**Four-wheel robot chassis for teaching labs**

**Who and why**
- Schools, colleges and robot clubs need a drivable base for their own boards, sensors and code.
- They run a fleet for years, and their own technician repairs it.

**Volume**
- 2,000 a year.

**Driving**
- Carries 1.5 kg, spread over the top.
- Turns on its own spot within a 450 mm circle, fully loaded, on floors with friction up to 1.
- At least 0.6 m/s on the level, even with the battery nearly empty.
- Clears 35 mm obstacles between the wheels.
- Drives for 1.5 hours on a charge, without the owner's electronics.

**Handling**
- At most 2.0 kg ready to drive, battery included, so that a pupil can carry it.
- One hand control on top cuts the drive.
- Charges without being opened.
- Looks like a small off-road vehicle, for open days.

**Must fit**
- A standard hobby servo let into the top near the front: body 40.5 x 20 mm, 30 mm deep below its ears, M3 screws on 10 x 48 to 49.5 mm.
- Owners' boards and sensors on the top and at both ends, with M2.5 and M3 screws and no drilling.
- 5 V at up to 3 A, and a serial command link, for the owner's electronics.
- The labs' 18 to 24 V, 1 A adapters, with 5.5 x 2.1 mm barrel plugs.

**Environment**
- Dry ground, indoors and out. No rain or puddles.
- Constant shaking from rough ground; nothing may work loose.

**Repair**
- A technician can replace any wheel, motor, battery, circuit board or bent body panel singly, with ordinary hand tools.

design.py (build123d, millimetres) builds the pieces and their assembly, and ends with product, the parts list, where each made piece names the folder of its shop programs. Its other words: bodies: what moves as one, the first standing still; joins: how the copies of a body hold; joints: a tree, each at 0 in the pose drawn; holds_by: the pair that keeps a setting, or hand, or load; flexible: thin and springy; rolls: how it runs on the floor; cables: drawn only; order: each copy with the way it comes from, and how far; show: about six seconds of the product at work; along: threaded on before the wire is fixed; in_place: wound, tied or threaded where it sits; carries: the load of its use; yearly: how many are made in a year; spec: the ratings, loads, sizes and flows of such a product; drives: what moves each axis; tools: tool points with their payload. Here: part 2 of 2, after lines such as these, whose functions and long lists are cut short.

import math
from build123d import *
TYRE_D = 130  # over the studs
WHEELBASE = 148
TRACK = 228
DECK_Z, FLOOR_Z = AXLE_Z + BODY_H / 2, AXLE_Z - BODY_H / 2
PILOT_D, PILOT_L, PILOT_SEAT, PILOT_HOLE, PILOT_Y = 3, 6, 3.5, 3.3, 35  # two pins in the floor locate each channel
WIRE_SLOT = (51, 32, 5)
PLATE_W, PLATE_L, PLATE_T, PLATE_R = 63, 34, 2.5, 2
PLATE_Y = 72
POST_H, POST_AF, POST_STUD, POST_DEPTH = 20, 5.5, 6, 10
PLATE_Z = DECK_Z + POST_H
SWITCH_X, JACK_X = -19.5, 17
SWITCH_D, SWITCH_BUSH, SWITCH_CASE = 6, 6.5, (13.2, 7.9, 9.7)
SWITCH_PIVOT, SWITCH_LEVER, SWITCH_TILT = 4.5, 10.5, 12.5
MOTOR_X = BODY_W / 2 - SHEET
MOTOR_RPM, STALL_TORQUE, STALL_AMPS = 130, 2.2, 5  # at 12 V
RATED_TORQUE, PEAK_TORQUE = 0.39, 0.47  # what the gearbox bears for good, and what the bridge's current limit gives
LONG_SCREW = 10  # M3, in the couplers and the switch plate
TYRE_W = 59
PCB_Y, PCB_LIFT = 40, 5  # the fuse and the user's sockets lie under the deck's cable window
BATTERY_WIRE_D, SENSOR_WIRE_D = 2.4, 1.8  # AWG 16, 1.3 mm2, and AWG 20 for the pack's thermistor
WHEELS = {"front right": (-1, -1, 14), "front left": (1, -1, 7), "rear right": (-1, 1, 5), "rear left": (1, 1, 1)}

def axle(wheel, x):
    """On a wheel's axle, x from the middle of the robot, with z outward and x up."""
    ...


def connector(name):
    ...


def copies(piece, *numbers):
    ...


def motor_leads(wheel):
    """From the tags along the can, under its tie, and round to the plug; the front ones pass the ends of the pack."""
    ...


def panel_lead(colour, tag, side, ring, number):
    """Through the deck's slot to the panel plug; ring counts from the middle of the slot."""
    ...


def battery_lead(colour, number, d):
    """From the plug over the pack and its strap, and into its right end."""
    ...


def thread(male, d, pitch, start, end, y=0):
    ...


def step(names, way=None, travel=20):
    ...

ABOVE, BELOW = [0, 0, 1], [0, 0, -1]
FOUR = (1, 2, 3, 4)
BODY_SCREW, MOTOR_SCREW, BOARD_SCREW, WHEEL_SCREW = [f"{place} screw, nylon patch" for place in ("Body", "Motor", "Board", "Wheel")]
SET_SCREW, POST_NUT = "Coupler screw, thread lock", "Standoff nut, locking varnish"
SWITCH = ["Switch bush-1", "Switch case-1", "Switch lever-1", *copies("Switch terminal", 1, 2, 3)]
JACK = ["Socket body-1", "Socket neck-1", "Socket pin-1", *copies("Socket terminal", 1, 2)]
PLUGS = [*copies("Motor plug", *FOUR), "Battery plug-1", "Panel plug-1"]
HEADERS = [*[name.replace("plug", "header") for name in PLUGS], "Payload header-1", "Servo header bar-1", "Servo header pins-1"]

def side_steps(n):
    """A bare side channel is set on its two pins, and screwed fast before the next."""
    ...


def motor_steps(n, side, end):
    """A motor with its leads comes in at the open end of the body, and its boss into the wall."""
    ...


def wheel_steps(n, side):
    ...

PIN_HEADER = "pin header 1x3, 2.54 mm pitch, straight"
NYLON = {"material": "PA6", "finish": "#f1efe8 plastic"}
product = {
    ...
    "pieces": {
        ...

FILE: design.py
        "Battery plug": {"bought": "JST VH plug VHR-3N with crimp contacts SVH-41T for AWG 20 to 16, 10 A", **NYLON, "grams": 1.3},
        "Panel header": {"bought": "JST EH header B5B-EH-A, 3 A", **NYLON, "grams": 0.4},
        "Panel plug": {"bought": "JST EH plug EHR-5 with crimp contacts SEH-001T for AWG 22, 3 A", **NYLON, "grams": 0.5},
        "Payload header": {"bought": "JST XH header B6B-XH-A, 3 A", **NYLON, "grams": 0.7},
        "Servo header bar": {"bought": PIN_HEADER, "material": "pa6 or pbt, glass-filled", "finish": "black plastic", "grams": 0.059},
        "Servo header pins": {"bought": PIN_HEADER, "material": "brass, gold flash", "finish": "gold", "grams": 0.121},
        "Standoff": {"bought": f"nylon hexagon standoff M3 x {POST_H} + {POST_STUD}, male-female, tapped {POST_DEPTH} deep", **NYLON, "grams": 0.6,
                     "threads": [thread(True, 3, 0.5, 0, -POST_STUD), thread(False, 3, 0.5, POST_H, POST_H - POST_DEPTH)]},
        POST_NUT: {"bought": "ISO4032 M3"},
        "Clinch nut": {"bought": "CLINCH M3"},
        "Pilot pin": {"bought": f"self-clinching pilot pin {PILOT_D} x {PILOT_L}, flush head", "material": "stainless steel", "finish": "stainless steel", "grams": 0.35},
        "Board standoff": {"bought": f"STANDOFF M3x{PCB_LIFT}"},
        BODY_SCREW: {"bought": "ISO7045 M3x5", "finish": "nickel"},
        MOTOR_SCREW: {"bought": "ISO7045 M3x5", "finish": "nickel"},
        BOARD_SCREW: {"bought": "ISO7045 M3x5", "finish": "nickel"},
        "Plate screw": {"bought": f"ISO7045 M3x{LONG_SCREW}", "finish": "nickel"},
        SET_SCREW: {"bought": f"ISO7045 M3x{LONG_SCREW}", "finish": "nickel"},
        WHEEL_SCREW: {"bought": "ISO7045 M4x12", "finish": "nickel"},
        "Wheel washer": {"bought": "ISO7089 M4"},
    },
    "bodies": {
        "frame": ["Floor-1"],
        **{wheel: [f"{piece}-{n}" for piece in ("Output shaft", "Coupler", SET_SCREW, "Rim", "Tyre", "Foam insert", "Wheel washer", WHEEL_SCREW)]
           for n, wheel in enumerate(WHEELS, 1)},
        "lever": ["Switch lever-1"],
    },
    "joins": [
        *[[f"Clinch nut-{n + 1}", f"Side channel-{n // 8 + 1}", "press"] for n in range(16)],
        *[[f"{piece}-{n}", "Floor-1", "press"] for piece in ("Board standoff", "Pilot pin") for n in FOUR],
        *[[f"Tyre-{n}", f"Rim-{n}", "glue"] for n in FOUR],
        *[[f"Suppression capacitor-{(n + 1) // 2}", f"Motor terminal-{n}", "solder"] for n in range(1, 9)],
        *[[name, "Socket body-1", "press"] for name in ("Socket neck-1", "Socket pin-1")],  # the socket is bought with both moulded in
        *[[name, "Driver board-1", "solder"] for name in HEADERS],
        *[[male, female, "press"] for male, female in zip(PLUGS, HEADERS)],  # the plugs latch in their headers and pull out by hand
        *[[f"Shrink sleeve-{n}", name, "press"] for n, name in enumerate(SWITCH[3:] + JACK[3:], 1)],  # shrunk on by heat
        ["Battery pad-1", "Floor-1", "glue"],
        *[[f"Lead tie-{n}", f"Motor can-{n}", "tie"] for n in FOUR],
        *[[name, other, "tie"] for name in copies("Battery strap", 1, 2) for other in ("Battery pack-1", "Floor-1")],
    ],
    "joints": [
        *[{"name": wheel, "type": "hinge", "on": "frame", "moves": wheel, "at": list(axle(wheel, MOTOR_X).position), "axis": [1, 0, 0]} for wheel in WHEELS],
        {"name": "switch", "type": "hinge", "on": "frame", "moves": "lever", "at": [SWITCH_X, PLATE_Y, PLATE_Z + SWITCH_PIVOT], "axis": [0, 1, 0],
         "range": [0, 2 * SWITCH_TILT], "holds_by": ["Switch lever-1", "Switch bush-1"]},
    ],
    # A motor gives 0.46 N m an ampere above its idle 0.3 A: the rated torque at 1.15 A, and the peak at its bridge's limit of 1.35 A, about a quarter of stall.
    # Each wheel runs in its gearbox's own bush: 8 MPa at the bush's edge with the payload, and briefly 17 in a turn on the spot.
    "drives": [{"joint": wheel, "by": [f"Gearbox-{n}", f"Output shaft-{n}"], "rated": RATED_TORQUE, "peak": PEAK_TORQUE, "speed": 6 * MOTOR_RPM} for n, wheel in enumerate(WHEELS, 1)],
    # It also steers, by running its two sides at different speeds
    "rolls": {"along": [0, -1, 0], "wheels": [[wheel, f"Tyre-{n}"] for n, wheel in enumerate(WHEELS, 1)]},
    "tools": [{"on": "Deck-1", "at": [0, 0, DECK_Z], "payload_kg": 1.5}],
    "carries": [{"on": ["Deck-1"], "newtons": 15}],
    # Battery rail: 11.1 V (12.6 V full), 8 A at most, from the pack on AWG 16 by J1 (10 A) and the 8 A plug-in fuse F1 to the power transistor Q1.
    # Switch, on J2.1 to J2.3, its middle tag on ground. Lever to +x: Q1 feeds the motor rail. Lever to -x, as drawn: Q1 cuts the drives and all outlets,
    # and the charging socket gets its return. It is the only stop. No panel lead carries more than 1.3 mA from the battery.
    # Charging: an 18 to 24 V, 1 A adapter on the socket (J2.4, J2.5), through fuse F2 and blocking diode D4 to charger U8: 1 A up to 12.55 V, and only at 0 to 40 C
    # by the pack's thermistor (J1.2). The socket's pin is dead without an adapter.
    # Motor rail: one bridge for each motor, U3 to U6 on J4 to J7, by an AWG 22 pair. Each bridge holds its motor to 1.35 A by itself (5.4 A in all),
    # so a jammed motor takes 4.4 W against 3.2 W at its rating. There are no brakes, encoders or fans.
    # 3.3 V rail: 0.02 A from regulator U2, for controller U1 and the bridges' reference alone.
    # Outlets, under the cable window: 5 V, 3 A from converter U7 to the servo (J8) and the payload (J3), which also has the motor rail through F3 (1.1 A) and the serial command link.
    # U1 is programmed at TP1. It sets the bridges and the servo's pulse, reads each motor's current and the battery, and stops on a 2 s stall, under 9.9 V or when commands end.
    "cables": [
        battery_lead("red", 1, BATTERY_WIRE_D), battery_lead("white", 2, SENSOR_WIRE_D), battery_lead("black", 3, BATTERY_WIRE_D),
        *[panel_lead("red", n, -1, 2 - n, n + 1) for n in range(3)],
        panel_lead("red", 3, 1, 0, 5), panel_lead("black", 4, 1, 1, 4),
        *[wire for wheel in WHEELS for wire in motor_leads(wheel)],
    ],
    "order": [
        step(["Floor-1"]),
        step(copies("Board standoff", *FOUR) + copies("Pilot pin", *FOUR), BELOW),
        {"group": "board", "steps": [step(["Driver board-1"]), step(HEADERS, ABOVE)]},
        step(["@board"], ABOVE),
        step(copies(BOARD_SCREW, *FOUR), ABOVE),
        step(["Battery pad-1"], ABOVE),
        step(["Battery pack-1"], ABOVE, 30),
        {"put": copies("Battery strap", 1, 2), "in_place": "threaded"},
        *side_steps(1),
        *side_steps(2),
        *[s for n, (side, end, _) in enumerate(WHEELS.values(), 1) for s in motor_steps(n, side, end)],
        step(PLUGS[:-1], ABOVE, 30),
        {"group": "deck", "steps": [step(["Deck-1"]), step(copies("Standoff", 1, 2), ABOVE), step(copies(POST_NUT, 1, 2), BELOW)]},
        step(["@deck"], ABOVE),
        step(copies(BODY_SCREW, 9, 10, 11, 12), ABOVE),
        step(["End cap-1"], [0, -1, 0], 30),
        {"group": "rear cap", "steps": [step(["End cap-2"]), step(copies("Standoff", 3, 4), ABOVE), step(copies(POST_NUT, 3, 4), BELOW, 8)]},
        step(["@rear cap"], [0, 1, 0], 30),
        step(copies(BODY_SCREW, 13, 14, 15, 16), ABOVE),
        step(copies(BODY_SCREW, 5, 6, 7, 8), BELOW),
        # The panel is wired and tested as a unit, and comes just before the wheels. Its plug drops through the deck's slot and is pressed home through the cable window.
        {"group": "switch plate", "steps": [
            step(["Switch plate-1"]), {"put": SWITCH, "path": [[0, 0, -SWITCH_BUSH], [3, 0, -14]]},
            {"put": ["Switch nut-1"], "path": [[0, 0, SWITCH_BUSH - PLATE_T], [-3, 0, 14]]}, step(JACK, BELOW), step(["Socket nut-1"], ABOVE),
            step(copies("Shrink sleeve", 1, 2, 3, 4, 5), BELOW, 10)]},
        {"put": ["Panel plug-1"], "path": [[0, 0, 15], [-connector("panel").position.X, WIRE_SLOT[0] - connector("panel").position.Y, 0], [0, 0, 40]]},
        step(["@switch plate"], ABOVE, 30),
        step(copies("Plate screw", *FOUR), ABOVE),
        *[s for n, (side, _, _) in enumerate(WHEELS.values(), 1) for s in wheel_steps(n, side)],
    ],
    "show": [
        {"move": {"switch": 2 * SWITCH_TILT}, "seconds": 0.5},
        {"move": {"roll": 300}, "seconds": 2},
        {"move": {"roll": -100}, "seconds": 2},
        {"move": {"roll": 0}, "seconds": 1},
        {"move": {"switch": 0}, "seconds": 0.5},
    ],
    # It shakes as a vehicle does, but is open and for dry ground only
    "spec": {"grams": 1720, "size": [TRACK + TYRE_W, WHEELBASE + TYRE_D, TYRE_D], "volts": 11.1, "watts": 18, "run_hours": 1.5, "use": "vehicle"},
}
